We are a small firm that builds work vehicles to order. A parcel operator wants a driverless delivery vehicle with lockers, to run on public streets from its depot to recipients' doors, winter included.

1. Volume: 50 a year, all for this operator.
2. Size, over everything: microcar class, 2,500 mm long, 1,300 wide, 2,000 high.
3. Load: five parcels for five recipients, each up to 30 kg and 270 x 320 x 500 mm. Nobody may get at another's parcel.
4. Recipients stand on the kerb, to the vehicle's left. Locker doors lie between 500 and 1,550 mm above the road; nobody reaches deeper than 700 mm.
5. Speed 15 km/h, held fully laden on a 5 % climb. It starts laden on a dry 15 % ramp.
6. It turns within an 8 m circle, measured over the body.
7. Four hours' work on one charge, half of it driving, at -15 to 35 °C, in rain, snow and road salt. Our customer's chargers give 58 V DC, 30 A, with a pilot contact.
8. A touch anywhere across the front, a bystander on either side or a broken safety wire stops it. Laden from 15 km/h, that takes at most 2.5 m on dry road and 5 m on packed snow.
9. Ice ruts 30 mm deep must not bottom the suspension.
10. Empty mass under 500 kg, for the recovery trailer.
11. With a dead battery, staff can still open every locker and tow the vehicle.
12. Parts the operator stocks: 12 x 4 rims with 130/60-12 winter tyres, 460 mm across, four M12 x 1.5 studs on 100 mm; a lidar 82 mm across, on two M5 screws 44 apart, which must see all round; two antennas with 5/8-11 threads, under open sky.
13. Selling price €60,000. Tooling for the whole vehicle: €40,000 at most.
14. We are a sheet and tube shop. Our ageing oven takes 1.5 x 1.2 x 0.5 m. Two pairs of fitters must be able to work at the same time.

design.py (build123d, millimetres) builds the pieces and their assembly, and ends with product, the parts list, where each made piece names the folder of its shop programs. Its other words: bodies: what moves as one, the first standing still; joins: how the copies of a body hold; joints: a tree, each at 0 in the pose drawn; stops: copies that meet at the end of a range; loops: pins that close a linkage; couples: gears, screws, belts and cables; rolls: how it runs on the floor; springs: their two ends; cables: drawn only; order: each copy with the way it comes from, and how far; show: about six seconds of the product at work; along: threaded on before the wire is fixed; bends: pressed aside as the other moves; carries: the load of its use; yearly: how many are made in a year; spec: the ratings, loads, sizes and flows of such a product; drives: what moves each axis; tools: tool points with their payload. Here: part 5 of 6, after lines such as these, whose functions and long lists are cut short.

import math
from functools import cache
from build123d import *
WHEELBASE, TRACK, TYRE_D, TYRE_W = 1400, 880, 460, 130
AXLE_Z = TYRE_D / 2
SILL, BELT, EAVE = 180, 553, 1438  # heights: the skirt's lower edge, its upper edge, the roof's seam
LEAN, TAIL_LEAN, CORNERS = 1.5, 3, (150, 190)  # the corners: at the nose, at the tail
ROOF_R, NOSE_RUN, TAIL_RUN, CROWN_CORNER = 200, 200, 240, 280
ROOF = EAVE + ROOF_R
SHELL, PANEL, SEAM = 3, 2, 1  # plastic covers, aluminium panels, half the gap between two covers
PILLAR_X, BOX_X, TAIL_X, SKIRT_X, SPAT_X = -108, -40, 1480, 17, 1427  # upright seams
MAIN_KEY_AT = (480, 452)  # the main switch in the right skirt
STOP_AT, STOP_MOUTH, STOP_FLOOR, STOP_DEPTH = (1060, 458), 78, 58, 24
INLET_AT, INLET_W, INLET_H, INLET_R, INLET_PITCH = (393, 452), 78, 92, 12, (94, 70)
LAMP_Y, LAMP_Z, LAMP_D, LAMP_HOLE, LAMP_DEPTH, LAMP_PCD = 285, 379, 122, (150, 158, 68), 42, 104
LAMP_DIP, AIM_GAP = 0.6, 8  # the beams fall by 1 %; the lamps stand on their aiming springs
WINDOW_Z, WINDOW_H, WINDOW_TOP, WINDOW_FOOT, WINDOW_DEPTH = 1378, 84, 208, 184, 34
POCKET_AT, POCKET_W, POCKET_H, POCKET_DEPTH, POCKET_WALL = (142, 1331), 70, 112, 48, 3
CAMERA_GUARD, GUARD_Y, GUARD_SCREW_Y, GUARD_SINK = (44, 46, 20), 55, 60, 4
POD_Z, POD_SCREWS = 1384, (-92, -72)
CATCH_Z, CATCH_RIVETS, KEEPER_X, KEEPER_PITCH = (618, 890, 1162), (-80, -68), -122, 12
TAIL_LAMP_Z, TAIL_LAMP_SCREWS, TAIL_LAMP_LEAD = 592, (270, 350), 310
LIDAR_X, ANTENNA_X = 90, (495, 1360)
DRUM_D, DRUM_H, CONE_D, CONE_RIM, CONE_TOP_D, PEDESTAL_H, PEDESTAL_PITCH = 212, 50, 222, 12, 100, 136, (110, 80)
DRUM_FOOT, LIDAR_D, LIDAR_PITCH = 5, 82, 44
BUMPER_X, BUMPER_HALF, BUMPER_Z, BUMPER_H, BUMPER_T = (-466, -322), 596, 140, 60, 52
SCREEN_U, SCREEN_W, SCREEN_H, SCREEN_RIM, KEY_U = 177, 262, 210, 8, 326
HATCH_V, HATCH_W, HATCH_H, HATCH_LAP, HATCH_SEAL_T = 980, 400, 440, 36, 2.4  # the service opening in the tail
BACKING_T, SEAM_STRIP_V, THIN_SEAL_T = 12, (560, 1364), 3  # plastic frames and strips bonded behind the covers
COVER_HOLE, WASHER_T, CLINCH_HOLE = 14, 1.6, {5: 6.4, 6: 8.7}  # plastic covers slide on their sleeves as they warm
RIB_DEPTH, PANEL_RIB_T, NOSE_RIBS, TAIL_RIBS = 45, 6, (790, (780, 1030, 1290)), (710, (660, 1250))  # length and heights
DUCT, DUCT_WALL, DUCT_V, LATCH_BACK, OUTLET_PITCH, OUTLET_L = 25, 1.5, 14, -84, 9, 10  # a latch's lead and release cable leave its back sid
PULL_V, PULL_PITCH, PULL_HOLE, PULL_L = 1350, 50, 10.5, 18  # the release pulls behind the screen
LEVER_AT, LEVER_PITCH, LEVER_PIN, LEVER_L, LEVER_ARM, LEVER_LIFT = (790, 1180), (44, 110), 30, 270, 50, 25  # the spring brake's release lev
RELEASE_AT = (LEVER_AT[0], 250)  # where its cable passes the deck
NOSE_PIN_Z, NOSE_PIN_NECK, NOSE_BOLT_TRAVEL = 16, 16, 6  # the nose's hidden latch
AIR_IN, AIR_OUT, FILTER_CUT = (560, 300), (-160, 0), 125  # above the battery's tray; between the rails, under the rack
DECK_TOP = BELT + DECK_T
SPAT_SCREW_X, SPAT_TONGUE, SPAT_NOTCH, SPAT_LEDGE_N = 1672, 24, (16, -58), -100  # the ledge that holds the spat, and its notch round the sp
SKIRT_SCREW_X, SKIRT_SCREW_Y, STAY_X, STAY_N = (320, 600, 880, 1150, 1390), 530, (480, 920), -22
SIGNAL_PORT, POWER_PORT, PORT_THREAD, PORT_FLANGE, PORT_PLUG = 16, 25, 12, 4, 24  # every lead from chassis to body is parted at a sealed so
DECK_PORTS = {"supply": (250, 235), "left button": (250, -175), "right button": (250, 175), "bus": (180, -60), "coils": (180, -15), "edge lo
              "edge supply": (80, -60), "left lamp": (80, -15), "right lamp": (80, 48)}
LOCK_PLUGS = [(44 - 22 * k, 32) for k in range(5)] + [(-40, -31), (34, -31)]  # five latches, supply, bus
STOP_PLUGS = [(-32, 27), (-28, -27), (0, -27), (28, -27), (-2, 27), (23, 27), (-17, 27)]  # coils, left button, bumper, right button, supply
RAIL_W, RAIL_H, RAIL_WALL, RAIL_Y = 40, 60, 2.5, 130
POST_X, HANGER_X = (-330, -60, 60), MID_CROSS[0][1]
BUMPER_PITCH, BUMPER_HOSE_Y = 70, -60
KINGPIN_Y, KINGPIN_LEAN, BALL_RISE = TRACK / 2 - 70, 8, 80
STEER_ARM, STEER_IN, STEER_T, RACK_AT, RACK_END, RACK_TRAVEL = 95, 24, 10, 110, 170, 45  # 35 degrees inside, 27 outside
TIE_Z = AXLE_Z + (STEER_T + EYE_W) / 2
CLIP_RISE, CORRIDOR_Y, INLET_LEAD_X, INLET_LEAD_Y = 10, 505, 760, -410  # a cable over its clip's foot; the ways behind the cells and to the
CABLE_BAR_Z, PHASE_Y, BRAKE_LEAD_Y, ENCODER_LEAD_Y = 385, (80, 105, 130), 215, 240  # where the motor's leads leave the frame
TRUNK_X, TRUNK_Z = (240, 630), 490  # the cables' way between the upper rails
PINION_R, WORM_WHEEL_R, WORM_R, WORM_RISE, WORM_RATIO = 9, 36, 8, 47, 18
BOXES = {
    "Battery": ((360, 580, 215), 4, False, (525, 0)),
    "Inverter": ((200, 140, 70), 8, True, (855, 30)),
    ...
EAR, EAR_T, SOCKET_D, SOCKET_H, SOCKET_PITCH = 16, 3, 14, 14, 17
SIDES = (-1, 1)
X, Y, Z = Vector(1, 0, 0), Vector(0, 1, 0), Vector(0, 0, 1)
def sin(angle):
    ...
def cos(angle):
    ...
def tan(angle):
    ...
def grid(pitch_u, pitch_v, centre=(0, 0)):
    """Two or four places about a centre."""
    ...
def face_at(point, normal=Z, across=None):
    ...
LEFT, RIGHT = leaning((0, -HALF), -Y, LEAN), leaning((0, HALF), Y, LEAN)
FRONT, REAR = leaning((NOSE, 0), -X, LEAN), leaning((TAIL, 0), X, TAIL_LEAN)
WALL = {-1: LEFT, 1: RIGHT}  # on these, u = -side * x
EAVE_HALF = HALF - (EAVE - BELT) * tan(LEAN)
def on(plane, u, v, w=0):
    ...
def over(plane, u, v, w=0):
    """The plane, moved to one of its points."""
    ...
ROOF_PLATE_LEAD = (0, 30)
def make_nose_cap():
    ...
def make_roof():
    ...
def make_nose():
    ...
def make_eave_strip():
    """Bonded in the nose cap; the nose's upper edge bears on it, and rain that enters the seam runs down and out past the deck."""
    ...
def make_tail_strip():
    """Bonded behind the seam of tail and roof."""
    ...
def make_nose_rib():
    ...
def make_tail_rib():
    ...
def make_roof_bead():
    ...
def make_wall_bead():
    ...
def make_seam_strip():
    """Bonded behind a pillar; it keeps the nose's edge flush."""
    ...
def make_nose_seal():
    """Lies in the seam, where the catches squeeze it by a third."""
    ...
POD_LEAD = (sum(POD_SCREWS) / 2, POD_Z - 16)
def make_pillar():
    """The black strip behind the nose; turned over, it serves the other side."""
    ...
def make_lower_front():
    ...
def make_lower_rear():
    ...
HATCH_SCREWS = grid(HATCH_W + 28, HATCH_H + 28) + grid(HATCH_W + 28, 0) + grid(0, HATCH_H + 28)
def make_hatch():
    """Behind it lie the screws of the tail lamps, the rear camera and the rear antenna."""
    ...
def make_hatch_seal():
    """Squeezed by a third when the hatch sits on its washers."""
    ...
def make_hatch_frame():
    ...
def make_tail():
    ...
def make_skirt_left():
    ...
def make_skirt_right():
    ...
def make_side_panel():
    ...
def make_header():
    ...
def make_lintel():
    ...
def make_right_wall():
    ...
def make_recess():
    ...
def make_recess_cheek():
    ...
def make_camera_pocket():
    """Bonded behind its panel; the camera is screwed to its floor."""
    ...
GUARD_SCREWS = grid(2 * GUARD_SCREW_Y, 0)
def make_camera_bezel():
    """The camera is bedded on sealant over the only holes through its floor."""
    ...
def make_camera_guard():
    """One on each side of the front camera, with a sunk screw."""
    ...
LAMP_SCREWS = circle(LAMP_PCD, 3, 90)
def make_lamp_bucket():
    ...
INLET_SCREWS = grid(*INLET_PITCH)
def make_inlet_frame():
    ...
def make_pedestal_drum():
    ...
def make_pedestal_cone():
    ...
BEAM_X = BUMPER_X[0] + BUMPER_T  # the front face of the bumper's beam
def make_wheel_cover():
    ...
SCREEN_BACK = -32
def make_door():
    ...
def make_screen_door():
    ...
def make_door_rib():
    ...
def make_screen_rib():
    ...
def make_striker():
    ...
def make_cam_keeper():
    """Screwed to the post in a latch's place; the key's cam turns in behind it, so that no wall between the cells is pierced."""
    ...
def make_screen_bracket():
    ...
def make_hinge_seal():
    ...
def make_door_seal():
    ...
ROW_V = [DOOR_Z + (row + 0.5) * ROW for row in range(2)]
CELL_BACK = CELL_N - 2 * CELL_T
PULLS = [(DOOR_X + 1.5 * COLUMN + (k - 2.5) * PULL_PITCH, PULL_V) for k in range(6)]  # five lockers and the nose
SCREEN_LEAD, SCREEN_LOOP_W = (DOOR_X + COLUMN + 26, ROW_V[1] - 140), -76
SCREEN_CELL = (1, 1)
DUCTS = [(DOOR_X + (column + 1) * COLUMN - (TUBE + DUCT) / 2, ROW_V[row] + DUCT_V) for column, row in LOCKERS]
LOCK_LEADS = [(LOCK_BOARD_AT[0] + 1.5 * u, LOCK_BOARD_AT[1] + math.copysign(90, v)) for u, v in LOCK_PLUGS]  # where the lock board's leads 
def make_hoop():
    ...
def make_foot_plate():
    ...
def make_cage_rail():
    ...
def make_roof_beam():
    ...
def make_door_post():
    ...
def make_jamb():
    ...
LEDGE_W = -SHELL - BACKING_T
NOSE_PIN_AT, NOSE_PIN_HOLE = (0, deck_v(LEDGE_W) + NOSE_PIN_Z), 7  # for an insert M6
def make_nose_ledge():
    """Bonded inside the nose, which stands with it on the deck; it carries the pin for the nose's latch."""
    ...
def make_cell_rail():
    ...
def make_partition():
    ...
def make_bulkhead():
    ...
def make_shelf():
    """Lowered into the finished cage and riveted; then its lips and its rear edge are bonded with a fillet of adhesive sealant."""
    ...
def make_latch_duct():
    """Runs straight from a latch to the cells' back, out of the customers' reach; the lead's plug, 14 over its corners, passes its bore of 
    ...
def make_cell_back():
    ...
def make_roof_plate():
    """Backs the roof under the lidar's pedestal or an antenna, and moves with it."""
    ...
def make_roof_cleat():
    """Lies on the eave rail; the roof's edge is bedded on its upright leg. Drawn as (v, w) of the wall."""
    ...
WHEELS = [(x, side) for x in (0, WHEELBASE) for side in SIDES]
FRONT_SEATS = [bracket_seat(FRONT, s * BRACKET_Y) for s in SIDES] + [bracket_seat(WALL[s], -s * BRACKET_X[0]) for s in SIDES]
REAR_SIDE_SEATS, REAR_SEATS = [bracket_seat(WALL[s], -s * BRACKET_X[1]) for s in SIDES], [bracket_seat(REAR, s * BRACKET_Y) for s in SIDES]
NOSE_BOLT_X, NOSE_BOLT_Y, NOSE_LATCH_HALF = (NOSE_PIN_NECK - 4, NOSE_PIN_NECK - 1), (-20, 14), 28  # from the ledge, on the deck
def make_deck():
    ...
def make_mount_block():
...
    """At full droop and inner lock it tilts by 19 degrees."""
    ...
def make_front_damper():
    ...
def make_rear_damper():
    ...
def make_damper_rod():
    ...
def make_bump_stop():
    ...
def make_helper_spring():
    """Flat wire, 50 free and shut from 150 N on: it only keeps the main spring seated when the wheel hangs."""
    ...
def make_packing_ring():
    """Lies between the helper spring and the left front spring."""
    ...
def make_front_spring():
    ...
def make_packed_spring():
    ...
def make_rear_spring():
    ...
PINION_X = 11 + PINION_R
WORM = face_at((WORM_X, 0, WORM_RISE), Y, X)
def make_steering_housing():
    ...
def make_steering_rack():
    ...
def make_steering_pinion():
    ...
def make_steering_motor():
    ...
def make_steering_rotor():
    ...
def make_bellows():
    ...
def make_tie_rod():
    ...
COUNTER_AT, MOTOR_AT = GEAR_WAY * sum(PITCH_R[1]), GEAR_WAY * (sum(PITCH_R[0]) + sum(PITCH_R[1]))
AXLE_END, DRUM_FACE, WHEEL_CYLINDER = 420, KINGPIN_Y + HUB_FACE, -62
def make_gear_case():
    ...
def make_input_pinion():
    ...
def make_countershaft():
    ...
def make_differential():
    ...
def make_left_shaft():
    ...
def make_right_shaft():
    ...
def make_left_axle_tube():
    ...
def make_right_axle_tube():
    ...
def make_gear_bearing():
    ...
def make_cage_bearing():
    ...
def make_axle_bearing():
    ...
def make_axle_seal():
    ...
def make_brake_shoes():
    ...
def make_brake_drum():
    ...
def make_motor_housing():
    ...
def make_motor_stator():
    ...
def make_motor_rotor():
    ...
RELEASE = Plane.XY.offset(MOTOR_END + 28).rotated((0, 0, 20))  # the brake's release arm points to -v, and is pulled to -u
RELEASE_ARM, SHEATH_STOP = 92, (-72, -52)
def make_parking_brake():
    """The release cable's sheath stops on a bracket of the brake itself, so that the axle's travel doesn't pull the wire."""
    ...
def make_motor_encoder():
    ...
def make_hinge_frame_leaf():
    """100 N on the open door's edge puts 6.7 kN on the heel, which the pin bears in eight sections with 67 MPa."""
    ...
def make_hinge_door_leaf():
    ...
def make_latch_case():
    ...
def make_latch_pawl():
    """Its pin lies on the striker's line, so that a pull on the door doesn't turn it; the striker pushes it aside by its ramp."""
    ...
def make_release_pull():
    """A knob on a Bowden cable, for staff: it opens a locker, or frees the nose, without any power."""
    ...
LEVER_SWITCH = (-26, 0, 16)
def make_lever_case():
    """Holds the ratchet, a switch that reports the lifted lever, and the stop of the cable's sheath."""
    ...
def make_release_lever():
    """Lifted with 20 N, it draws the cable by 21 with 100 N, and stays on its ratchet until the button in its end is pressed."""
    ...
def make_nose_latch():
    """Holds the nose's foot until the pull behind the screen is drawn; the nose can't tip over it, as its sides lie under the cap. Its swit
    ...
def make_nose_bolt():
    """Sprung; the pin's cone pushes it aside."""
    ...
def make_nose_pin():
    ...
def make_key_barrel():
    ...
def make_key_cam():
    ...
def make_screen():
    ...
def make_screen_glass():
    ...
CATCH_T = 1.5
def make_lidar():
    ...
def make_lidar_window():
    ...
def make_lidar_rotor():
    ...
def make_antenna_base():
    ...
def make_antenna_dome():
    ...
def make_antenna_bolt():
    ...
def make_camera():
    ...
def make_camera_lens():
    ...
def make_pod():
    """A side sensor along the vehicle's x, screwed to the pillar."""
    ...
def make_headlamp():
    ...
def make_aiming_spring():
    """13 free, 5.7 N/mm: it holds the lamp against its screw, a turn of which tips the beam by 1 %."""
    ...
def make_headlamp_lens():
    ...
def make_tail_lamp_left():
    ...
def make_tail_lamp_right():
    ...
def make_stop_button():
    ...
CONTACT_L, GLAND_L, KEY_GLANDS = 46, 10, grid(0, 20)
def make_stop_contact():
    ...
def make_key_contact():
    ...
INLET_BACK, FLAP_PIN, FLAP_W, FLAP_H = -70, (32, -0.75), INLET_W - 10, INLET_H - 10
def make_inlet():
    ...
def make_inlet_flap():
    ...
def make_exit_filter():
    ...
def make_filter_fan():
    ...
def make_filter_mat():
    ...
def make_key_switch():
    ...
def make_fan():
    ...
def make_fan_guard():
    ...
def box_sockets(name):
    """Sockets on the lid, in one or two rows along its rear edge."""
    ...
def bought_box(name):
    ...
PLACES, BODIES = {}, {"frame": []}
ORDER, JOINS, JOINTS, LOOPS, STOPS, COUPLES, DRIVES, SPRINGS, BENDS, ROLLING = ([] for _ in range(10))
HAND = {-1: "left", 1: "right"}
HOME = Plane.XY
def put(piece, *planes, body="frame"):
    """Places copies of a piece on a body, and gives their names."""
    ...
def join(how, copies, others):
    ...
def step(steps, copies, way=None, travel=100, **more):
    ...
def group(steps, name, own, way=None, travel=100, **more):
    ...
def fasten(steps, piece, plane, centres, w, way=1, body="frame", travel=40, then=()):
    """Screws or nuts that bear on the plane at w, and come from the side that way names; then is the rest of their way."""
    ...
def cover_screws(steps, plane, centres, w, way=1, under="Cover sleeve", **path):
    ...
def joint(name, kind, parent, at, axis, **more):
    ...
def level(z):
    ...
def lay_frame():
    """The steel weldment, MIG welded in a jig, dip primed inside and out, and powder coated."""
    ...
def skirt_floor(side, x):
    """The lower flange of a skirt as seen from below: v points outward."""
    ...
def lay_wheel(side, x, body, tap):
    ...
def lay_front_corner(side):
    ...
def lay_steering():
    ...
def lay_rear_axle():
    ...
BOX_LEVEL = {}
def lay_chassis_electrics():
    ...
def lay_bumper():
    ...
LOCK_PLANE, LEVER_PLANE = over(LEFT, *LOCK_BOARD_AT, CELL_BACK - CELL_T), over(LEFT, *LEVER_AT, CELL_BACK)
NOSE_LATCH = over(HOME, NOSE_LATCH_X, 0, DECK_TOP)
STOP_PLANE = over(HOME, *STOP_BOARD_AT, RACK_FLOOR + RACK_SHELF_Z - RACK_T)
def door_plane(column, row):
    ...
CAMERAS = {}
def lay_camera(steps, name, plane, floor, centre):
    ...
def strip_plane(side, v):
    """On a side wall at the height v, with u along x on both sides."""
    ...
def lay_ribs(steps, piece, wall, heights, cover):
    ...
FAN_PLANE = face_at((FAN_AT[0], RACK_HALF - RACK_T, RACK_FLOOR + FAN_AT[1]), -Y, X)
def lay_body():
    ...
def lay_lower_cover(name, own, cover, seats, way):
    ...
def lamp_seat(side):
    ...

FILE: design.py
def lay_covers():
    own = []
    cover = step(own, put("Lower front", HOME))
    for side in SIDES:
        mouth = over(FRONT, side * LAMP_Y, LAMP_Z)
        join("glue", step(own, put("Lamp bucket", mouth), -FRONT.z_dir), cover)
        seat = lamp_seat(side)
        fasten(own, "Aiming spring", seat, LAMP_SCREWS, 0, travel=70)
        lamp, lens = put("Headlamp", seat), put("Headlamp lens", seat)
        step(own, lamp + lens, FRONT.z_dir)
        join("glue", lens, lamp)
        fasten(own, "Aiming screw", seat, LAMP_SCREWS, -AIM_GAP - POCKET_WALL, -1)
    lay_lower_cover("lower front", own, cover, {"Cover bracket": FRONT_SEATS + FRONT_LOW_SEATS}, -X)
    own = []
    cover = step(own, put("Lower rear", HOME))
    for side in SIDES:
        floor, backing = skirt_floor(side, 0), []
        ledge = step(backing, put("Spat ledge", face_at(on(floor, 0, 0, -SHELL - BACKING_T / 2), floor.z_dir * -side, X)))
        join("press", fasten(backing, "Spat insert", skirt_floor(side, SPAT_SCREW_X), [(0, STAY_N)], -SHELL), ledge)
        group(own, f"{HAND[side]} spat ledge", backing, Y * -side)
        join("glue", ledge, cover)  # methacrylate
    lay_lower_cover("lower rear", own, cover, {"Cover bracket": REAR_SIDE_SEATS, "Tail bracket": REAR_SEATS + REAR_LOW_SEATS}, X)
    for side in SIDES:
        own, wall = [], WALL[side]
        skirt = step(own, put(f"Skirt {HAND[side]}", wall))
        dish = over(wall, -side * STOP_AT[0], STOP_AT[1], -STOP_DEPTH)
        step(own, put("Stop button", dish), wall.z_dir)
        step(own, put("Stop contact", dish.offset(-SHELL)), -wall.z_dir)
        if side < 0:
            mouth = over(wall, *INLET_AT)
            join("glue", step(own, put("Inlet frame", mouth.offset(-SHELL)), -wall.z_dir), skirt)
            inlet = step(own, put("Inlet", mouth) + put("Inlet flap", mouth, body="charge flap"), -wall.z_dir)
            joint("charge flap", "hinge", "frame", on(mouth, 0, *FLAP_PIN), -X, range=[0, 90], holds_by=inlet)  # sprung shut
            fasten(own, "Inlet screw", mouth, INLET_SCREWS, -SHELL - BACKING_T - 3, -1)
        else:
            fasten(own, "Key switch", wall, [(-MAIN_KEY_AT[0], MAIN_KEY_AT[1])], 0)
            step(own, put("Key contact", over(wall, -MAIN_KEY_AT[0], MAIN_KEY_AT[1], -SHELL)), -wall.z_dir)
        group(ORDER, f"{HAND[side]} skirt", own, Y * side, 120)
        cover_screws(ORDER, level(BELT - SHELL), [(x, side * SKIRT_SCREW_Y) for x in SKIRT_SCREW_X], 0, -1, travel=420)
        for x in (*STAY_X, SPAT_SCREW_X):
            cover_screws(ORDER, skirt_floor(side, x), [(0, STAY_N)], 0)

    own, opening = [], over(REAR, 0, HATCH_V)
    lid = step(own, put("Hatch", opening))
    join("glue", step(own, put("Hatch seal", opening), -REAR.z_dir), lid)
    join("glue", fasten(own, "Cover washer", opening, HATCH_SCREWS, WASHER_T, -1), lid)
    group(ORDER, "hatch", own, REAR.z_dir)
    for piece, w in (("Hatch washer", 0), ("Hatch screw", WASHERS["NYLON M6"][2])):
        fasten(ORDER, piece, opening, HATCH_SCREWS, WASHER_T + PANEL + w)

    own, mouth = [], over(FRONT, 0, WINDOW_Z)
    nose = step(own, put("Nose", HOME))
    join("glue", step(own, put("Camera bezel", mouth), FRONT.z_dir), nose)
    ledge = step(own, put("Nose ledge", FRONT), -FRONT.z_dir)
    join("glue", ledge, nose)
    join("press", fasten(own, "Nose insert", FRONT, [NOSE_PIN_AT], LEDGE_W, -1), ledge)
    fasten(own, "Nose pin", FRONT, [NOSE_PIN_AT], LEDGE_W, -1)
    lay_ribs(own, "Nose rib", FRONT, NOSE_RIBS[1], nose)
    lay_camera(own, "front", mouth, -WINDOW_DEPTH, (0, 0))
    step(own, put("Camera guard", *[face_at(on(mouth, s * GUARD_Y, 0, -WINDOW_DEPTH), mouth.z_dir, mouth.x_dir * s) for s in SIDES]), FRONT.z_dir)
    fasten(own, "Guard screw", mouth, GUARD_SCREWS, CAMERA_GUARD[2] - GUARD_SINK - WINDOW_DEPTH)
    group(ORDER, "nose", own, -X, 340, aside={"Nose bolt-1": Y * NOSE_BOLT_TRAVEL})
    # catches and keepers are riveted on after the nose is hung, and then snapped shut
    for seat in [strip_plane(side, z) for side in SIDES for z in CATCH_Z]:
        step(ORDER, put("Catch", seat) + put("Keeper", seat), seat.z_dir)
        fasten(ORDER, "Rivet", seat, grid(0, KEEPER_PITCH, (KEEPER_X, 0)) + [(x, 0) for x in CATCH_RIVETS], CATCH_T, travel=5)


lay_frame()
for hand in SIDES:
    lay_front_corner(hand)
lay_steering()
lay_rear_axle()
lay_chassis_electrics()
for wheel_x, hand in WHEELS:
    lay_wheel(hand, wheel_x, f"{'rear' if wheel_x else 'front'} {HAND[hand]} wheel", ORDER)
lay_body()
lay_covers()
lay_bumper()


# A lead carries all the cores of its load, out and back, except the single cores of the traction circuit, its precharge and the phases.
# Twin leads: 14 thick is 2 x 10 mm2 for 60 A, 11 and 12 are 2 x 6 mm2 for 40 A, 10 is 2 x 4 mm2 for 30 A.
# Leads are also tied to the frame and the bulkhead every 200; only the clips of the long free runs are drawn
CABLES, BEND = [], 3.3  # the bends' radius, in diameters
TRACTION, SUPPLY, SIGNAL, STOP, HOSE = "#e8701a rubber", "#a81c1c rubber", "black rubber", "#d8b021 rubber", "#3a3d42 rubber"
BOWDEN, BOWDEN_R = "#8a8d92 plastic", {3: 80, 5: 100}  # a release cable's bends, by its diameter
BULKHEAD_X, LOFT_Z = 305, 1480  # down the bulkhead; over the cells


def socket(name, k):
    (_, _, height), _, _, (x, y) = BOXES[name]
    u, v = box_sockets(name)[k]
    return "frame", Vector(x + u, y + v, BOX_LEVEL[name] + height + SOCKET_H), Z


def terminal(plane, u, v, w, way=-1, body="frame"):
    return body, on(plane, u, v, w), plane.z_dir * way


def lock_plug(k):
    return terminal(LOCK_PLANE, *LOCK_PLUGS[k], BOARD_TOP, 1)


def stop_plug(k):
    return terminal(STOP_PLANE, *STOP_PLUGS[k], BOARD_TOP, 1)


def cable(d, finish, start, end, *corners):
    """Runs square out of both terminals and round the corners between them, where ... keeps a coordinate; the last bend moves with the far terminal."""
    (_, a, a_way), (body, b, b_way) = start, end
    path = [a]
    for corner in corners:
        path.append(Vector(*[old if new is ... else new for old, new in zip(path[-1], corner)]))
    path = [a, a + a_way * a_way.dot(path[1] - a), *path[1:], b + b_way * b_way.dot(path[-1] - b), b]
    path = [p for p, before in zip(path, [None] + path) if before is None or (p - before).length > d]
    through = [["frame", a, a_way]]
    for before, p, after in zip(path, path[1:], path[2:]):
        way_in, way_out = (p - before).normalized(), (after - p).normalized()
        reach = (BOWDEN_R[d] if finish == BOWDEN else BEND * d) * tan(way_in.get_angle(way_out) / 2)
        if reach > d / 10:
            through += [[body if after is b else "frame", q, way] for q, way in ((p - way_in * reach, way_in), (p + way_out * reach, way_out))]
    CABLES.append({"d": d, "finish": finish, "through": through + [[body, b, -b_way]]})


def hop(d, finish, a, b, z):
    """From one box's socket over to another's."""
    cable(d, finish, socket(*a), socket(*b), (..., ..., z))


def below(name):
    """The chassis's plug on a socket in the deck."""
    return terminal(level(BELT), *DECK_PORTS[name], -PORT_FLANGE - PORT_PLUG)


def above(name):
    """The body's plug on it."""
    return terminal(level(BELT), *DECK_PORTS[name], PORT_THREAD + PORT_PLUG, 1)


def to_lock_board(k, depth):
    """The corners from this depth behind the cells, through a bush, to over the lock board's plug."""
    return on(LEFT, *LOCK_LEADS[k], CELL_BACK - depth), on(LEFT, *LOCK_LEADS[k], CELL_BACK + 50)


def pull(k):
    return terminal(LEFT, *PULLS[k], CELL_BACK - PULL_L)


def wire_traction():
    motor = face_at(Vector(WHEELBASE, 0, AXLE_Z) + MOTOR_AT, -X, Y)  # seen from the front: u = y
    cable(10, TRACTION, socket("Battery", 1), socket("Service switch", 2), (..., ..., 462), (760, ..., ...), (..., ..., 345))
    hop(10, TRACTION, ("Service switch", 3), ("Fuse", 1), 300)
    hop(10, TRACTION, ("Fuse", 3), ("Contactor", 1), 315)
    hop(10, TRACTION, ("Contactor", 2), ("Inverter", 0), 301)
    hop(10, TRACTION, ("Inverter", 2), ("Fuse", 4), 306)
    cable(10, TRACTION, socket("Battery", 2), socket("Fuse", 5), (..., ..., 462), (760, ..., ...), (..., ..., 345))
    precharge = socket("Inverter", 7)
    cable(4, TRACTION, socket("Fuse", 6), precharge, (..., ..., 252), (975, ..., ...), (..., ..., 290), (..., precharge[1].Y, ...))
    hop(10, TRACTION, ("Fuse", 2), ("Converter", 2), 335)
    hop(11, TRACTION, ("Fuse", 0), ("Charge relay", 2), 292)
    cable(11, TRACTION, socket("Charge relay", 0), terminal(LEFT, *INLET_AT, INLET_BACK), (..., ..., 292), (INLET_LEAD_X, -260, ...), (..., ..., BELT - CLIP_RISE), (..., INLET_LEAD_Y, ...),
          (470, ..., ...), (INLET_AT[0], ..., INLET_AT[1]))
    cable(5, SIGNAL, socket("Battery", 0), socket("Charge relay", 1), (..., ..., 450), (860, ..., ...), (..., ..., 315))
    tied = CABLE_BAR_Z + CLIP_RISE
    for k, y in enumerate(PHASE_Y):
        cable(10, TRACTION, socket("Inverter", 3 + k), terminal(motor, y, 0, 92, 1, "rear axle"), (..., ..., tied), (1000, y, ...), (1100, ..., ...))
    cable(5, SIGNAL, socket("Inverter", 6), terminal(motor, ENCODER_LEAD_Y, 0, 26, 1, "rear axle"), (..., ..., 345), (985, ENCODER_LEAD_Y, ...), (..., ..., tied), (1090, ..., ...))
    cable(5, STOP, socket("Chassis controller", 8), terminal(motor, BRAKE_LEAD_Y, 0, 62, 1, "rear axle"), (..., ..., tied), (975, BRAKE_LEAD_Y, ...), (1110, ..., ...))


def wire_chassis():
    cable(14, SUPPLY, socket("Converter", 1), socket("Backup fuse", 0), (..., ..., 300), (722, ..., ...), (..., socket("Backup fuse", 0)[1].Y, ...))
    hop(14, SUPPLY, ("Backup battery", 0), ("Main relay", 0), 348)
    hop(14, SUPPLY, ("Main relay", 3), ("Backup fuse", 4), 300)
    hop(14, SUPPLY, ("Backup fuse", 3), ("Steering relay", 0), 300)
    cable(14, SUPPLY, socket("Steering relay", 2), socket("Chassis controller", 11), (..., ..., 400), (800, ..., ...))
    cable(12, SUPPLY, socket("Backup fuse", 2), socket("Chassis controller", 10), (..., ..., 374), (860, ..., ...))
    cable(12, SUPPLY, socket("Backup fuse", 1), below("supply"), (..., ..., 436))
    cable(12, SUPPLY, above("supply"), socket("Power distributor", 1), (..., ..., 690))
    key_out, key_in = (terminal(over(RIGHT, -MAIN_KEY_AT[0], MAIN_KEY_AT[1], -SHELL), u, v, -CONTACT_L - GLAND_L) for u, v in KEY_GLANDS)
    cable(4, SUPPLY, socket("Backup battery", 1), key_in, (..., ..., 330), (820, 410, ...), (..., ..., key_in[1].Z), (key_in[1].X, ..., ...))
    cable(4, SIGNAL, socket("Main relay", 2), key_out, (..., ..., 272), (802, ..., ...), (..., 420, ...), (..., ..., key_out[1].Z), (key_out[1].X, ..., ...))
    cable(4, SIGNAL, socket("Main relay", 1), socket("Service switch", 1), (..., ..., 275), (740, ..., ...), (..., socket("Service switch", 1)[1].Y, ...))
    hop(4, SIGNAL, ("Service switch", 0), ("Converter", 0), 275)
    cable(5, SIGNAL, socket("Chassis controller", 0), socket("Inverter", 1), (..., ..., 286), (900, -10, ...))
    hop(4, STOP, ("Chassis controller", 1), ("Contactor", 0), 372)
    cable(6, STOP, socket("Chassis controller", 9), socket("Standstill relay", 2), (..., ..., 422), (700, 372, ...))
    hop(4, STOP, ("Standstill relay", 1), ("Steering relay", 1), 275)
    cable(5, STOP, socket("Standstill relay", 0), socket("Brake unit", 5), (..., ..., 412), (300, 48, ...), (-120, ..., ...))
    hop(5, SIGNAL, ("Chassis controller", 3), ("Battery", 3), 440)

    def forward(d, finish, start, end, z, lane, *rest):
        """Under the upper rail, and along the trunk over the battery."""
        cable(d, finish, start, end, (..., ..., z), (830, lane, ...), (..., ..., TRUNK_Z), *rest)

    gear = Vector(RACK_AT, 0, TIE_Z)
    forward(14, SUPPLY, socket("Chassis controller", 2), ("frame", gear + WORM.origin + Vector(0, 95, 38), Z), 390, 95)
    forward(5, SIGNAL, socket("Chassis controller", 4), ("frame", gear + Vector(PINION_X, 12, WORM_RISE + 36), Z), 402, 12)
    forward(12, SUPPLY, socket("Chassis controller", 5), socket("Brake unit", 4), 410, 25)
    forward(6, SIGNAL, socket("Chassis controller", 6), below("bus"), 422, DECK_PORTS["bus"][1])
    cable(6, SIGNAL, above("bus"), socket("Driving computer", 5), (..., ..., 712), (150, -40, ...))
    forward(7, STOP, socket("Chassis controller", 7), below("coils"), 350, DECK_PORTS["coils"][1])
    cable(7, STOP, above("coils"), stop_plug(0), (..., ..., 690), (..., 80, ...), (..., ..., 842), (-150, 190, ...))
    cable(4, STOP, socket("Brake unit", 3), below("brake demand"), (..., ..., TRUNK_Z - 44))
    cable(4, STOP, above("brake demand"), stop_plug(6), (..., ..., 690), (..., 60, ...), (..., ..., 832))
    for side in SIDES:
        knuckle = face_at((0, side * KINGPIN_Y, AXLE_Z), Z * side, X)
        for k, (d, finish) in enumerate(((7, HOSE), (4, SIGNAL))):
            end = f"{HAND[side]} knuckle", on(knuckle, *CALIPER_PORTS[k]), Y * -side
            cable(d, finish, socket("Brake unit", 4 + side * (4 - k)), end, (..., ..., 400 + 14 * k), (-120 + 20 * k, side * 200, ...), (..., ..., 310 - 20 * k), (end[1].X, side * 290, end[1].Z))
        drum = "rear axle", Vector(WHEELBASE + WHEEL_CYLINDER, side * AXLE_END, AXLE_Z), Y * -side
        lane = side * 80 - 10
        cable(6, HOSE, socket("Brake unit", 4 + 2 * side), drum, (..., ..., TRUNK_Z + 13), (-90, lane, ...), (1125, ..., ...), (..., ..., 360), (..., side * 265, ...), (..., ..., AXLE_Z - 20), (1260, ..., ...))
        contact = terminal(WALL[side], -side * STOP_AT[0], STOP_AT[1], -STOP_DEPTH - SHELL - CONTACT_L - GLAND_L)
        button, light = f"{HAND[side]} button", f"{HAND[-side]} lamp"
        cable(5, STOP, contact, below(button), (..., side * 440, ...), (960, ..., ...), (860, DECK_PORTS[button][1], TRUNK_Z + 8))
        cable(5, STOP, above(button), stop_plug(2 + side), (..., ..., 870 - 12 * side), (-20, 150, ...))
        lamp = terminal(lamp_seat(side), 0, 0, -28)
        cable(6, SUPPLY, lamp, below(light), (POST_X[0] + RAIL_W / 2 + CLIP_RISE, ..., ...), (..., DECK_PORTS[light][1] - 10, ...), (..., ..., TRUNK_Z - 20))
        cable(6, SUPPLY, above(light), socket("Power distributor", 2 + (side > 0)), (..., ..., 654 + 6 * side))
    cable(4, STOP, socket("Edge relay", 0), below("edge loop"), (..., ..., TRUNK_Z - 32))
    cable(4, STOP, above("edge loop"), stop_plug(2), (..., ..., 870), (-20, 150, ...))
    cable(4, STOP, socket("Edge relay", 1), below("edge supply"), (..., ..., TRUNK_Z - 20))
    cable(4, STOP, above("edge supply"), socket("Safety computer", 6), (..., ..., 885))
    cable(6, STOP, ("frame", Vector(BEAM_X, BUMPER_HOSE_Y, BUMPER_Z), X), socket("Edge relay", 2), (-330, ..., ...), (..., ..., 270))
    brake = Plane(PLACES["Parking brake"][0] * RELEASE.location)
    lever, tie = terminal(LEVER_PLANE, 0, -LEVER_ARM, -PULL_L), Vector(*RELEASE_AT, BELT) + (X - Z) * (BOWDEN_R[5] + 10)
    knee = lever[1] + lever[2] * (RELEASE_AT[1] - lever[1].Y)
    cable(5, BOWDEN, lever, ("frame", tie, -X), (..., RELEASE_AT[1], knee.Z))
    CABLES[-1]["through"].append(["rear axle", on(brake, SHEATH_STOP[0], -RELEASE_ARM), brake.x_dir])  # its free length follows the axle
    CABLES.append({"d": 2, "finish": "stainless steel", "through": [["rear axle", on(brake, u, -RELEASE_ARM), brake.x_dir] for u in (SHEATH_STOP[1], -5)]})


def wire_body():
    for k, (name, j) in enumerate((("Safety computer", 2), ("Satellite receiver", 3), ("Router", 1), ("Ethernet switch", 4))):
        hop(5, SUPPLY, ("Power distributor", 4 + k), (name, j), 900 + 8 * k)
    for k, name in enumerate(("Safety computer", "Satellite receiver", "Router")):
        far = socket("Ethernet switch", 1 + 2 * k)
        cable(5, SIGNAL, socket(name, 0), far, (..., ..., 960 - 10 * k), (-220 + 20 * k, ..., ...), (..., far[1].Y, ...))
    hop(7, SUPPLY, ("Power distributor", 0), ("Driving computer", 12), 725)
    hop(5, SIGNAL, ("Speaker", 0), ("Driving computer", 0), 725)
    cable(5, SIGNAL, socket("Driving computer", 11), socket("Ethernet switch", 2), (..., ..., 745), (25, ..., ...), (..., ..., 852))
    cable(6, STOP, socket("Safety computer", 1), stop_plug(5), (..., ..., 975), (-70, 0, ...), (..., 170, ...))
    cable(5, SUPPLY, socket("Power distributor", 8), stop_plug(4), (..., ..., 825), (-110, 245, ...))
    cable(3, SUPPLY, socket("Power distributor", 9), ("frame", on(FAN_PLANE, 60, -20, 12), X), (..., ..., 700), (20, 225, ...), (..., ..., FAN_PLANE.origin.Z - 20))
    cable(6, SUPPLY, socket("Power distributor", 10), lock_plug(5), (..., ..., 1000), (400, 130, ...), *to_lock_board(5, 70))
    cable(5, SIGNAL, socket("Safety computer", 3), lock_plug(6), (..., ..., 935), (280, 110, ...), (900, ..., ...), *to_lock_board(6, 50))
    switch = "frame", on(LEVER_PLANE, *LEVER_SWITCH), -X
    bush = [on(LEFT, SCREEN_LEAD[0], SCREEN_LEAD[1] + 6, CELL_BACK + w) for w in (-85, LEVER_SWITCH[2])]
    cable(3, SIGNAL, socket("Safety computer", 5), switch, (..., ..., 945), (280, 125, ...), *bush)
    cable(3, SIGNAL, terminal(NOSE_LATCH, 30, -20, 2 * NOSE_PIN_Z, 1), socket("Safety computer", 7), (..., ..., 640), (-320, ..., 700), (..., ..., 870))
    cable(5, SIGNAL, socket("Safety computer", 4), socket("Driving computer", 2), (..., ..., 858), (10, ..., ...), (..., ..., 748))
    cable(4, SUPPLY, socket("Power distributor", 14), ("frame", Vector(AIR_IN[0] - FILTER_CUT / 2 + 1, AIR_IN[1], BELT + 30), -X), (..., ..., 645), (430, AIR_IN[1], ...), (..., ..., BELT + 30))
    cable(5, SIGNAL, socket("Power distributor", 11), socket("Driving computer", 10), (..., ..., 755))
    for k, side in enumerate(SIDES):
        lamp = terminal(REAR, side * TAIL_LAMP_LEAD, TAIL_LAMP_Z, 0)
        cable(6, SUPPLY, socket("Power distributor", 12 + k), lamp, (..., ..., 660 + 12 * k), (230 + 30 * k, CORRIDOR_Y, ...), (..., ..., DECK_TOP + CLIP_RISE + 3 * side), (1560, ..., ...), (1725, side * TAIL_LAMP_LEAD, TAIL_LAMP_Z))

    def descend(d, start, end, lane, z, *first):
        """Down the bulkhead and forward to the rack."""
        cable(d, SIGNAL, start, end, *first, (BULKHEAD_X, lane, ...), (..., ..., z))

    for k, name in zip((3, 6, 7, 8), ("left", "front", "rear", "right")):
        lead = terminal(CAMERAS[name], 0, 0, 0)
        first = {"left": [(..., -440, ...), (240, -60, ...)], "right": [(..., 440, ...)], "front": [(-300, ..., ...)], "rear": [(1620, ..., ...), (..., ..., LOFT_Z)]}[name]
        descend(4, lead, socket("Driving computer", k), 10 * k - 80, 765 if k == 3 else 738, *first)
    for k, side in zip((1, 9), SIDES):
        descend(4, terminal(WALL[side], -side * POD_LEAD[0], POD_LEAD[1], 0), socket("Driving computer", k), side * 130 - 110, 738, (..., side * 400, ...))
    lead = ROOF_PLATE_LEAD[1]
    descend(7, ("frame", Vector(LIDAR_X, 0, ROOF + PEDESTAL_H), -Z), socket("Ethernet switch", 0), 90, 990, (..., ..., ROOF + 90), (..., lead, ROOF + 40), (..., ..., LOFT_Z + 50))
    for k, x in enumerate(ANTENNA_X):
        descend(5, ("frame", Vector(x, lead - 3, ROOF), -Z), socket("Satellite receiver", 1 + k), 30 + 10 * k, 1005 + 10 * k, (..., ..., LOFT_Z + 40 - 20 * k))
        descend(5, ("frame", Vector(x, lead + 3, ROOF), -Z), socket("Router", 2 + k), 52 + 12 * k, 1025 + 10 * k, (..., ..., LOFT_Z + 40 - 20 * k))


def wire_lockers():
    """Each latch's lead and release cable run straight back through its duct, and turn to the screen's cell in the free room behind the cells."""
    for k, (u, v) in enumerate(DUCTS):
        wire, lead = ((u, v + way * OUTLET_PITCH / 2) for way in SIDES)
        depth = 30 + 8 * k
        cable(4, SIGNAL, terminal(LEFT, *lead, LATCH_BACK - OUTLET_L), lock_plug(k), on(LEFT, *lead, CELL_BACK - depth), *to_lock_board(k, depth))
        cable(3, BOWDEN, terminal(LEFT, *wire, LATCH_BACK - OUTLET_L), pull(k), on(LEFT, *wire, CELL_BACK - BOWDEN_R[3] - depth - 10))
    latch = "frame", on(NOSE_LATCH, NOSE_BOLT_X[0], NOSE_LATCH_HALF + 2, NOSE_PIN_Z), Y
    cable(3, BOWDEN, latch, pull(5), (..., 420, ...), (300, ..., 760), on(LEFT, *PULLS[5], CELL_BACK - 300))
    plane, behind = door_plane(*SCREEN_CELL), on(LEFT, *SCREEN_LEAD, CELL_BACK - 50)
    loop = [on(LEFT, *SCREEN_LEAD, SCREEN_LOOP_W - 50), on(plane, 80, SCREEN_LEAD[1] - ROW_V[1], SCREEN_LOOP_W), on(plane, 80, 0, SCREEN_LOOP_W)]
    cable(6, SIGNAL, socket("Driving computer", 4), terminal(plane, SCREEN_U, 0, SCREEN_BACK, body="screen door"), (..., ..., 728), (270, behind.Y, ...), (..., ..., behind.Z), behind, *loop)


def wire_roof():
    """Two thin leads for the heater and the temperature probe of the lidar's window: down the pedestal and along the nose cap's edge to the left pod."""
    for d, finish, angle, x in ((4, SIGNAL, 195, PILLAR_X + 6), (3, "white plastic", 235, PILLAR_X - 2)):
        out, gap = Vector(cos(angle), sin(angle), 0), d / 2 + 1
        round_mast = lambda r, z: Vector(LIDAR_X, 0, ROOF + z) + out * r
        slope = round_mast(CONE_D / 2, DRUM_H + CONE_RIM) - round_mast(CONE_TOP_D / 2, PEDESTAL_H)
        points = [(round_mast(LIDAR_D / 2 + 2, PEDESTAL_H + 9), out), (round_mast(CONE_TOP_D / 2 + 12, PEDESTAL_H - 8), slope), (round_mast(CONE_D / 2 + gap, DRUM_H + CONE_RIM + gap), slope),
                  (Vector(x + 80, -140, ROOF + 10), -X * 0.4 - Y - Z * 0.2), (Vector(x + 45, -250, ROOF + gap), -Y)]
        for rise in (90, 60, 30, 0):
            lean = 1 - sin(rise) * tan(LEAN)
            points.append((Vector(x + rise / 2, ROOF_R - EAVE_HALF - (ROOF_R * lean + gap) * cos(rise), EAVE + (ROOF_R + gap) * sin(rise)), -Y * sin(rise) - Z * cos(rise)))
        points.append((on(LEFT, x, POD_Z + 21, 10), -Z))
        CABLES.append({"d": d, "finish": finish, "through": [["frame", p, way.normalized()] for p, way in points]})


wire_traction()
wire_chassis()
wire_body()
wire_lockers()
wire_roof()

# ---------------------------------------------------------------- pieces
HARDWARE = {
    "Pivot bolt": "ISO4762 M10x170", "Eye bolt": "ISO4762 M10x60", "Gear screw": "ISO4762 M10x20",
    "Ball screw": "ISO4762 M10x16", "Knuckle screw": "ISO4762 M10x25", "Caliper screw": "ISO4762 M10x35", "Battery screw": "ISO4762 M8x20", "Bumper screw": "ISO4762 M8x14",
    "Disc screw": "ISO4762 M6x16", "Cover screw": "ISO7380 M6x12", "Hatch screw": "ISO7380 M6x16", "Tray screw": "ISO4762 M5x16", "Box screw": "ISO4762 M5x10",
    "Lamp screw": "ISO4762 M5x12", "Aiming screw": "ISO4762 M5x16", "Pull nut": "ISO4035 M10", "Shelf rivet": "RIVET 4x6", "End rivet": "RIVET 4x4", "Door screw": "ISO7380 M4x6",
    "Sensor screw": "ISO7380 M4x12", "Camera screw": "ISO4762 M3x8", "Board screw": "ISO4762 M3x6", "Fan screw": "TAPPING 4.8x13", "Pedestal screw": "TAPPING 4.8x22",
    "Post screw": "ISO7380 M4x8", "Inlet screw": "TAPPING 4.2x13", "Guard screw": "TAPPING 4.2x25", "Rivet": "RIVET 3x4.5", "Standoff": "STANDOFF M3x12", "Jam nut": "ISO4035 M12",
    "Striker washer": "ISO7089 M4", "Hatch washer": "NYLON M6", "Hatch insert": "INSERT M6x10", "Nose insert": "INSERT M6x10", "Lidar seal": "ORING 70x2.5",
    "Liner rivet": "RIVET 3x4.5", "Spat insert": "INSERT M6x10",
    **{f"Clinch nut M{d}": f"CLINCH M{d}" for d in CLINCH_HOLE}, **{f"Lock nut M{d}": f"ISO7040 M{d}" for d in NUT_H["ISO7040"]},
}


def copies(piece, shape):
    return [place * shape for place in PLACES[piece]]


if __name__ == "__main__":
    assembly = Compound(children=[
        *copies("Low rail", make_low_rail()),  # Low rail
        *copies("Low member", make_low_member()),  # Low member

        *copies("Frame post", make_frame_post()),  # Frame post
        *copies("Hanger", make_hanger()),  # Hanger
        *copies("Cable bar", make_cable_bar()),  # Cable bar
        *copies("Tray", make_tray()),  # Tray
        *copies("Gear plate", make_gear_plate()),  # Gear plate
        *copies("Brake plate", make_brake_plate()),  # Brake plate
        *copies("High rail", make_high_rail()),  # High rail
        *copies("Cable tray", make_cable_tray()),  # Cable tray
        *copies("End member", make_end_member()),  # End member
        *copies("Middle member", make_middle_member()),  # Middle member
        *copies("Damper member", make_damper_member()),  # Damper member
        *copies("Rail plate", make_rail_plate()),  # Rail plate
        *copies("Pivot bracket", make_pivot_bracket()),  # Pivot bracket
        *copies("Clevis", make_clevis()),  # Clevis
        *copies("Stay", make_stay()),  # Stay
        *copies("Front stay", make_front_stay()),  # Front stay
        *copies("Rear stay", make_rear_stay()),  # Rear stay
        *copies("Tow eye", make_tow_eye()),  # Tow eye
        *copies("Pilot pin", make_pilot_pin()),  # Pilot pin
        *copies("Cable clip", make_cable_clip()),  # Cable clip
        *copies("End pad", make_end_pad()),  # End pad
        *copies("Middle pad", make_middle_pad()),  # Middle pad
        *copies("Mount spacer", make_mount_spacer()),  # Mount spacer
        *copies("Knuckle", make_knuckle()),  # Knuckle
        *copies("Stub axle", make_stub_axle()),  # Stub axle
        *copies("Stub washer", make_stub_washer()),  # Stub washer
        *copies("Lock nut M16", standard(HARDWARE["Lock nut M16"])),  # Lock nut M16
        *copies("Arm foot", make_arm_foot()),  # Arm foot
        *copies("Steering arm", make_steering_arm()),  # Steering arm
        *copies("Knuckle screw", standard(HARDWARE["Knuckle screw"])),  # Knuckle screw
        *copies("Lower wishbone", make_lower_wishbone()),  # Lower wishbone
        *copies("Pivot tube", make_pivot_tube()),  # Pivot tube
        *copies("Bush", make_bush()),  # Bush
        *copies("Pivot sleeve", make_pivot_sleeve()),  # Pivot sleeve
        *copies("Ball stud", make_ball_stud()),  # Ball stud
        *copies("Ball housing", make_ball_housing()),  # Ball housing
        *copies("Lower ball housing", make_lower_ball_housing()),  # Lower ball housing
        *copies("Ball screw", standard(HARDWARE["Ball screw"])),  # Ball screw
        *copies("Upper wishbone", make_upper_wishbone()),  # Upper wishbone
        *copies("Front damper", make_front_damper()),  # Front damper
        *copies("Front spring", make_front_spring()),  # Front spring
        *copies("Packed spring", make_packed_spring()),  # Packed spring
        *copies("Packing ring", make_packing_ring()),  # Packing ring
        *copies("Damper rod", make_damper_rod()),  # Damper rod
        *copies("Bump stop", make_bump_stop()),  # Bump stop
        *copies("Helper spring", make_helper_spring()),  # Helper spring
        *copies("Front damper ball", make_eye_ball()),  # Front damper ball
        *copies("Eye bolt", standard(HARDWARE["Eye bolt"])),  # Eye bolt
        *copies("Lock nut M10", standard(HARDWARE["Lock nut M10"])),  # Lock nut M10
        *copies("Pivot bolt", standard(HARDWARE["Pivot bolt"])),  # Pivot bolt
        *copies("Hub", make_hub()),  # Hub
        *copies("Wheel stud", make_wheel_stud()),  # Wheel stud
        *copies("Bearing outer ring", make_bearing_outer()),  # Bearing outer ring
        *copies("Bearing inner ring", make_bearing_inner()),  # Bearing inner ring
        *copies("Circlip", make_circlip()),  # Circlip
        *copies("Brake disc", make_brake_disc()),  # Brake disc
        *copies("Disc screw", standard(HARDWARE["Disc screw"])),  # Disc screw
        *copies("Lock nut M20", make_lock_nut_m20()),  # Lock nut M20
        *copies("Hub cap", make_hub_cap()),  # Hub cap
        *copies("Caliper dowel", make_caliper_dowel()),  # Caliper dowel
        *copies("Caliper", make_caliper()),  # Caliper
        *copies("Caliper screw", standard(HARDWARE["Caliper screw"])),  # Caliper screw
        *copies("Steering housing", make_steering_housing()),  # Steering housing
        *copies("Steering motor", make_steering_motor()),  # Steering motor
        *copies("Steering rack", make_steering_rack()),  # Steering rack
        *copies("Steering rotor", make_steering_rotor()),  # Steering rotor
        *copies("Steering pinion", make_steering_pinion()),  # Steering pinion
        *copies("Bellows", make_bellows()),  # Bellows
        *copies("Tie rod", make_tie_rod()),  # Tie rod
        *copies("Tie rod end", make_tie_rod_end()),  # Tie rod end
        *copies("Tie rod end ball", make_tie_rod_end_ball()),  # Tie rod end ball
        *copies("Rod end", make_rod_end()),  # Rod end
        *copies("Rod end ball", make_eye_ball()),  # Rod end ball
        *copies("Jam nut", standard(HARDWARE["Jam nut"])),  # Jam nut
        *copies("Gear screw", standard(HARDWARE["Gear screw"])),  # Gear screw
        *copies("Left axle tube", make_left_axle_tube()),  # Left axle tube
        *copies("Right axle tube", make_right_axle_tube()),  # Right axle tube
        *copies("Left shaft", make_left_shaft()),  # Left shaft
        *copies("Right shaft", make_right_shaft()),  # Right shaft
        *copies("Motor stator", make_motor_stator()),  # Motor stator
        *copies("Motor rotor", make_motor_rotor()),  # Motor rotor
        *copies("Input pinion", make_input_pinion()),  # Input pinion
        *copies("Countershaft", make_countershaft()),  # Countershaft
        *copies("Differential", make_differential()),  # Differential
        *copies("Gear case", make_gear_case()),  # Gear case
        *copies("Motor housing", make_motor_housing()),  # Motor housing
        *copies("Parking brake", make_parking_brake()),  # Parking brake
        *copies("Motor encoder", make_motor_encoder()),  # Motor encoder
        *copies("Gear bearing", make_gear_bearing()),  # Gear bearing
        *copies("Cage bearing", make_cage_bearing()),  # Cage bearing
        *copies("Axle bearing", make_axle_bearing()),  # Axle bearing
        *copies("Axle seal", make_axle_seal()),  # Axle seal
        *copies("Brake shoes", make_brake_shoes()),  # Brake shoes
        *copies("Brake drum", make_brake_drum()),  # Brake drum
        *copies("Axle plate", make_axle_plate()),  # Axle plate
        *copies("Rod lug", make_rod_lug()),  # Rod lug
        *copies("Trailing link", make_trailing_link()),  # Trailing link
        *copies("Lateral rod", make_lateral_rod()),  # Lateral rod
        *copies("Rear damper", make_rear_damper()),  # Rear damper
        *copies("Rear spring", make_rear_spring()),  # Rear spring
        *copies("Rear damper ball", make_eye_ball()),  # Rear damper ball
        *copies("Brake unit", bought_box("Brake unit")),  # Brake unit
        *copies("Box screw", standard(HARDWARE["Box screw"])),  # Box screw
        *copies("Edge relay", bought_box("Edge relay")),  # Edge relay
        *copies("Inverter", bought_box("Inverter")),  # Inverter
        *copies("Tray screw", standard(HARDWARE["Tray screw"])),  # Tray screw
        *copies("Chassis controller", bought_box("Chassis controller")),  # Chassis controller
        *copies("Backup battery", bought_box("Backup battery")),  # Backup battery
        *copies("Backup fuse", bought_box("Backup fuse")),  # Backup fuse
        *copies("Main relay", bought_box("Main relay")),  # Main relay
        *copies("Steering relay", bought_box("Steering relay")),  # Steering relay
        *copies("Standstill relay", bought_box("Standstill relay")),  # Standstill relay
        *copies("Charge relay", bought_box("Charge relay")),  # Charge relay
        *copies("Contactor", bought_box("Contactor")),  # Contactor
        *copies("Fuse", bought_box("Fuse")),  # Fuse
        *copies("Service switch", bought_box("Service switch")),  # Service switch
        *copies("Converter", bought_box("Converter")),  # Converter
        *copies("Lock nut M5", standard(HARDWARE["Lock nut M5"])),  # Lock nut M5
        *copies("Battery", bought_box("Battery")),  # Battery
        *copies("Battery screw", standard(HARDWARE["Battery screw"])),  # Battery screw
        *copies("Lock nut M8", standard(HARDWARE["Lock nut M8"])),  # Lock nut M8
        *copies("Tyre", make_tyre()),  # Tyre
        *copies("Rim", make_rim()),  # Rim
        *copies("Wheel nut", make_wheel_nut()),  # Wheel nut
        *copies("Wheel cover", make_wheel_cover()),  # Wheel cover
        *copies("Cover clip", make_cover_clip()),  # Cover clip
        *copies("Deck", make_deck()),  # Deck
        *copies("Clinch nut M6", standard(HARDWARE["Clinch nut M6"])),  # Clinch nut M6
        *copies("Clinch nut M5", standard(HARDWARE["Clinch nut M5"])),  # Clinch nut M5
        *copies("Mount block", make_mount_block()),  # Mount block
        *copies("Foot plate", make_foot_plate()),  # Foot plate
        *copies("Hoop", make_hoop()),  # Hoop
        *copies("Cage rail", make_cage_rail()),  # Cage rail
        *copies("Door post", make_door_post()),  # Door post
        *copies("Jamb", make_jamb()),  # Jamb
        *copies("Bulkhead", make_bulkhead()),  # Bulkhead
        *copies("Cell rail", make_cell_rail()),  # Cell rail
        *copies("Shelf", make_shelf()),  # Shelf
        *copies("Partition", make_partition()),  # Partition
        *copies("Shelf rivet", standard(HARDWARE["Shelf rivet"])),  # Shelf rivet
        *copies("End rivet", standard(HARDWARE["End rivet"])),  # End rivet
        *copies("Roof beam", make_roof_beam()),  # Roof beam
        *copies("Roof plate", make_roof_plate()),  # Roof plate
        *copies("Roof cleat", make_roof_cleat()),  # Roof cleat
        *copies("Standoff", standard(HARDWARE["Standoff"])),  # Standoff
        *copies("Lock board", make_lock_board()),  # Lock board
        *copies("Board screw", standard(HARDWARE["Board screw"])),  # Board screw
        *copies("Signal socket", make_signal_socket()),  # Signal socket
        *copies("Signal socket nut", make_signal_socket_nut()),  # Signal socket nut
        *copies("Power socket", make_power_socket()),  # Power socket
        *copies("Power socket nut", make_power_socket_nut()),  # Power socket nut
        *copies("Power distributor", bought_box("Power distributor")),  # Power distributor
        *copies("Speaker", bought_box("Speaker")),  # Speaker
        *copies("Rack", make_rack()),  # Rack
        *copies("Driving computer", bought_box("Driving computer")),  # Driving computer
        *copies("Fan", make_fan()),  # Fan
        *copies("Fan screw", standard(HARDWARE["Fan screw"])),  # Fan screw
        *copies("Fan guard", make_fan_guard()),  # Fan guard
        *copies("Bobbin", make_bobbin()),  # Bobbin
        *copies("Lock nut M6", standard(HARDWARE["Lock nut M6"])),  # Lock nut M6
        *copies("Rack shelf", make_rack_shelf()),  # Rack shelf
        *copies("Stop board", make_stop_board()),  # Stop board
        *copies("Safety computer", bought_box("Safety computer")),  # Safety computer
        *copies("Satellite receiver", bought_box("Satellite receiver")),  # Satellite receiver
        *copies("Router", bought_box("Router")),  # Router
        *copies("Ethernet switch", bought_box("Ethernet switch")),  # Ethernet switch
        *copies("Nose latch", make_nose_latch()),  # Nose latch
        *copies("Nose bolt", make_nose_bolt()),  # Nose bolt
        *copies("Door seal", make_door_seal()),  # Door seal
        *copies("Door", make_door()),  # Door
        *copies("Door rib", make_door_rib()),  # Door rib
        *copies("Hinge frame leaf", make_hinge_frame_leaf()),  # Hinge frame leaf
        *copies("Hinge door leaf", make_hinge_door_leaf()),  # Hinge door leaf
        *copies("Hinge seal", make_hinge_seal()),  # Hinge seal
        *copies("Door screw", standard(HARDWARE["Door screw"])),  # Door screw
        *copies("Striker", make_striker()),  # Striker
        *copies("Striker washer", standard(HARDWARE["Striker washer"])),  # Striker washer
        *copies("Post screw", standard(HARDWARE["Post screw"])),  # Post screw
        *copies("Wire bush", make_wire_bush()),  # Wire bush
        *copies("Latch case", make_latch_case()),  # Latch case
        *copies("Latch pawl", make_latch_pawl()),  # Latch pawl
        *copies("Screen door", make_screen_door()),  # Screen door
        *copies("Screen rib", make_screen_rib()),  # Screen rib
        *copies("Screen bracket", make_screen_bracket()),  # Screen bracket
        *copies("Screen", make_screen()),  # Screen
        *copies("Screen glass", make_screen_glass()),  # Screen glass
        *copies("Key barrel", make_key_barrel()),  # Key barrel
        *copies("Key cam", make_key_cam()),  # Key cam
        *copies("Cam keeper", make_cam_keeper()),  # Cam keeper
        *copies("Cell back", make_cell_back()),  # Cell back
        *copies("Latch duct", make_latch_duct()),  # Latch duct
        *copies("Lever case", make_lever_case()),  # Lever case
        *copies("Release lever", make_release_lever()),  # Release lever
        *copies("Release pull", make_release_pull()),  # Release pull
        *copies("Pull nut", standard(HARDWARE["Pull nut"])),  # Pull nut
        *copies("Deck bush", make_deck_bush()),  # Deck bush
        *copies("Filter fan", make_filter_fan()),  # Filter fan
        *copies("Filter fan mat", make_filter_mat()),  # Filter fan mat
        *copies("Exit filter", make_exit_filter()),  # Exit filter
        *copies("Exit filter mat", make_filter_mat()),  # Exit filter mat
        *copies("Wall bead", make_wall_bead()),  # Wall bead
        *copies("Roof bead", make_roof_bead()),  # Roof bead
        *copies("Side panel", make_side_panel()),  # Side panel
        *copies("Recess", make_recess()),  # Recess
        *copies("Recess cheek", make_recess_cheek()),  # Recess cheek
        *copies("Camera pocket", make_camera_pocket()),  # Camera pocket
        *copies("Camera", make_camera()),  # Camera
        *copies("Camera lens", make_camera_lens()),  # Camera lens
        *copies("Camera screw", standard(HARDWARE["Camera screw"])),  # Camera screw
        *copies("Header", make_header()),  # Header
        *copies("Lintel", make_lintel()),  # Lintel
        *copies("Right wall", make_right_wall()),  # Right wall
        *copies("Tail", make_tail()),  # Tail
        *copies("Tail strip", make_tail_strip()),  # Tail strip
        *copies("Tail rib", make_tail_rib()),  # Tail rib
        *copies("Hatch frame", make_hatch_frame()),  # Hatch frame
        *copies("Hatch insert", standard(HARDWARE["Hatch insert"])),  # Hatch insert
        *copies("Tail lamp left", make_tail_lamp_left()),  # Tail lamp left
        *copies("Sensor screw", standard(HARDWARE["Sensor screw"])),  # Sensor screw
        *copies("Tail lamp right", make_tail_lamp_right()),  # Tail lamp right
        *copies("Pillar", make_pillar()),  # Pillar
        *copies("Seam strip", make_seam_strip()),  # Seam strip
        *copies("Nose seal", make_nose_seal()),  # Nose seal
        *copies("Pod", make_pod()),  # Pod
        *copies("Roof", make_roof()),  # Roof
        *copies("Pedestal drum", make_pedestal_drum()),  # Pedestal drum
        *copies("Pedestal cone", make_pedestal_cone()),  # Pedestal cone
        *copies("Lidar seal", standard(HARDWARE["Lidar seal"])),  # Lidar seal
        *copies("Lidar", make_lidar()),  # Lidar
        *copies("Lidar rotor", make_lidar_rotor()),  # Lidar rotor
        *copies("Lidar window", make_lidar_window()),  # Lidar window
        *copies("Lamp screw", standard(HARDWARE["Lamp screw"])),  # Lamp screw
        *copies("Pedestal screw", standard(HARDWARE["Pedestal screw"])),  # Pedestal screw
        *copies("Antenna base", make_antenna_base()),  # Antenna base
        *copies("Antenna dome", make_antenna_dome()),  # Antenna dome
        *copies("Antenna bolt", make_antenna_bolt()),  # Antenna bolt
        *copies("Roof bush", make_roof_bush()),  # Roof bush
        *copies("Nose cap", make_nose_cap()),  # Nose cap
        *copies("Eave strip", make_eave_strip()),  # Eave strip
        *copies("Liner", make_liner()),  # Liner
        *copies("Liner stay", make_liner_stay()),  # Liner stay
        *copies("Liner rivet", standard(HARDWARE["Liner rivet"])),  # Liner rivet
        *copies("Cover sleeve", make_cover_sleeve()),  # Cover sleeve
        *copies("Cover screw", standard(HARDWARE["Cover screw"])),  # Cover screw
        *copies("Body bolt", make_body_bolt()),  # Body bolt
        *copies("Lower front", make_lower_front()),  # Lower front
        *copies("Lamp bucket", make_lamp_bucket()),  # Lamp bucket
        *copies("Headlamp", make_headlamp()),  # Headlamp
        *copies("Headlamp lens", make_headlamp_lens()),  # Headlamp lens
        *copies("Aiming spring", make_aiming_spring()),  # Aiming spring
        *copies("Aiming screw", standard(HARDWARE["Aiming screw"])),  # Aiming screw
        *copies("Cover bracket", make_cover_bracket()),  # Cover bracket
        *copies("Cover washer", make_cover_washer()),  # Cover washer
        *copies("Lower rear", make_lower_rear()),  # Lower rear
        *copies("Spat ledge", make_spat_ledge()),  # Spat ledge
        *copies("Spat insert", standard(HARDWARE["Spat insert"])),  # Spat insert
        *copies("Tail bracket", make_tail_bracket()),  # Tail bracket
        *copies("Skirt left", make_skirt_left()),  # Skirt left
        *copies("Stop button", make_stop_button()),  # Stop button
        *copies("Stop contact", make_stop_contact()),  # Stop contact
        *copies("Inlet frame", make_inlet_frame()),  # Inlet frame
        *copies("Inlet", make_inlet()),  # Inlet
        *copies("Inlet flap", make_inlet_flap()),  # Inlet flap
        *copies("Inlet screw", standard(HARDWARE["Inlet screw"])),  # Inlet screw
        *copies("Skirt right", make_skirt_right()),  # Skirt right
        *copies("Key switch", make_key_switch()),  # Key switch
        *copies("Key contact", make_key_contact()),  # Key contact
        *copies("Hatch", make_hatch()),  # Hatch
        *copies("Hatch seal", make_hatch_seal()),  # Hatch seal
        *copies("Hatch washer", standard(HARDWARE["Hatch washer"])),  # Hatch washer
        *copies("Hatch screw", standard(HARDWARE["Hatch screw"])),  # Hatch screw
        *copies("Nose", make_nose()),  # Nose
        *copies("Camera bezel", make_camera_bezel()),  # Camera bezel
        *copies("Camera guard", make_camera_guard()),  # Camera guard
        *copies("Guard screw", standard(HARDWARE["Guard screw"])),  # Guard screw
        *copies("Nose ledge", make_nose_ledge()),  # Nose ledge
        *copies("Nose insert", standard(HARDWARE["Nose insert"])),  # Nose insert
        *copies("Nose pin", make_nose_pin()),  # Nose pin
        *copies("Nose rib", make_nose_rib()),  # Nose rib
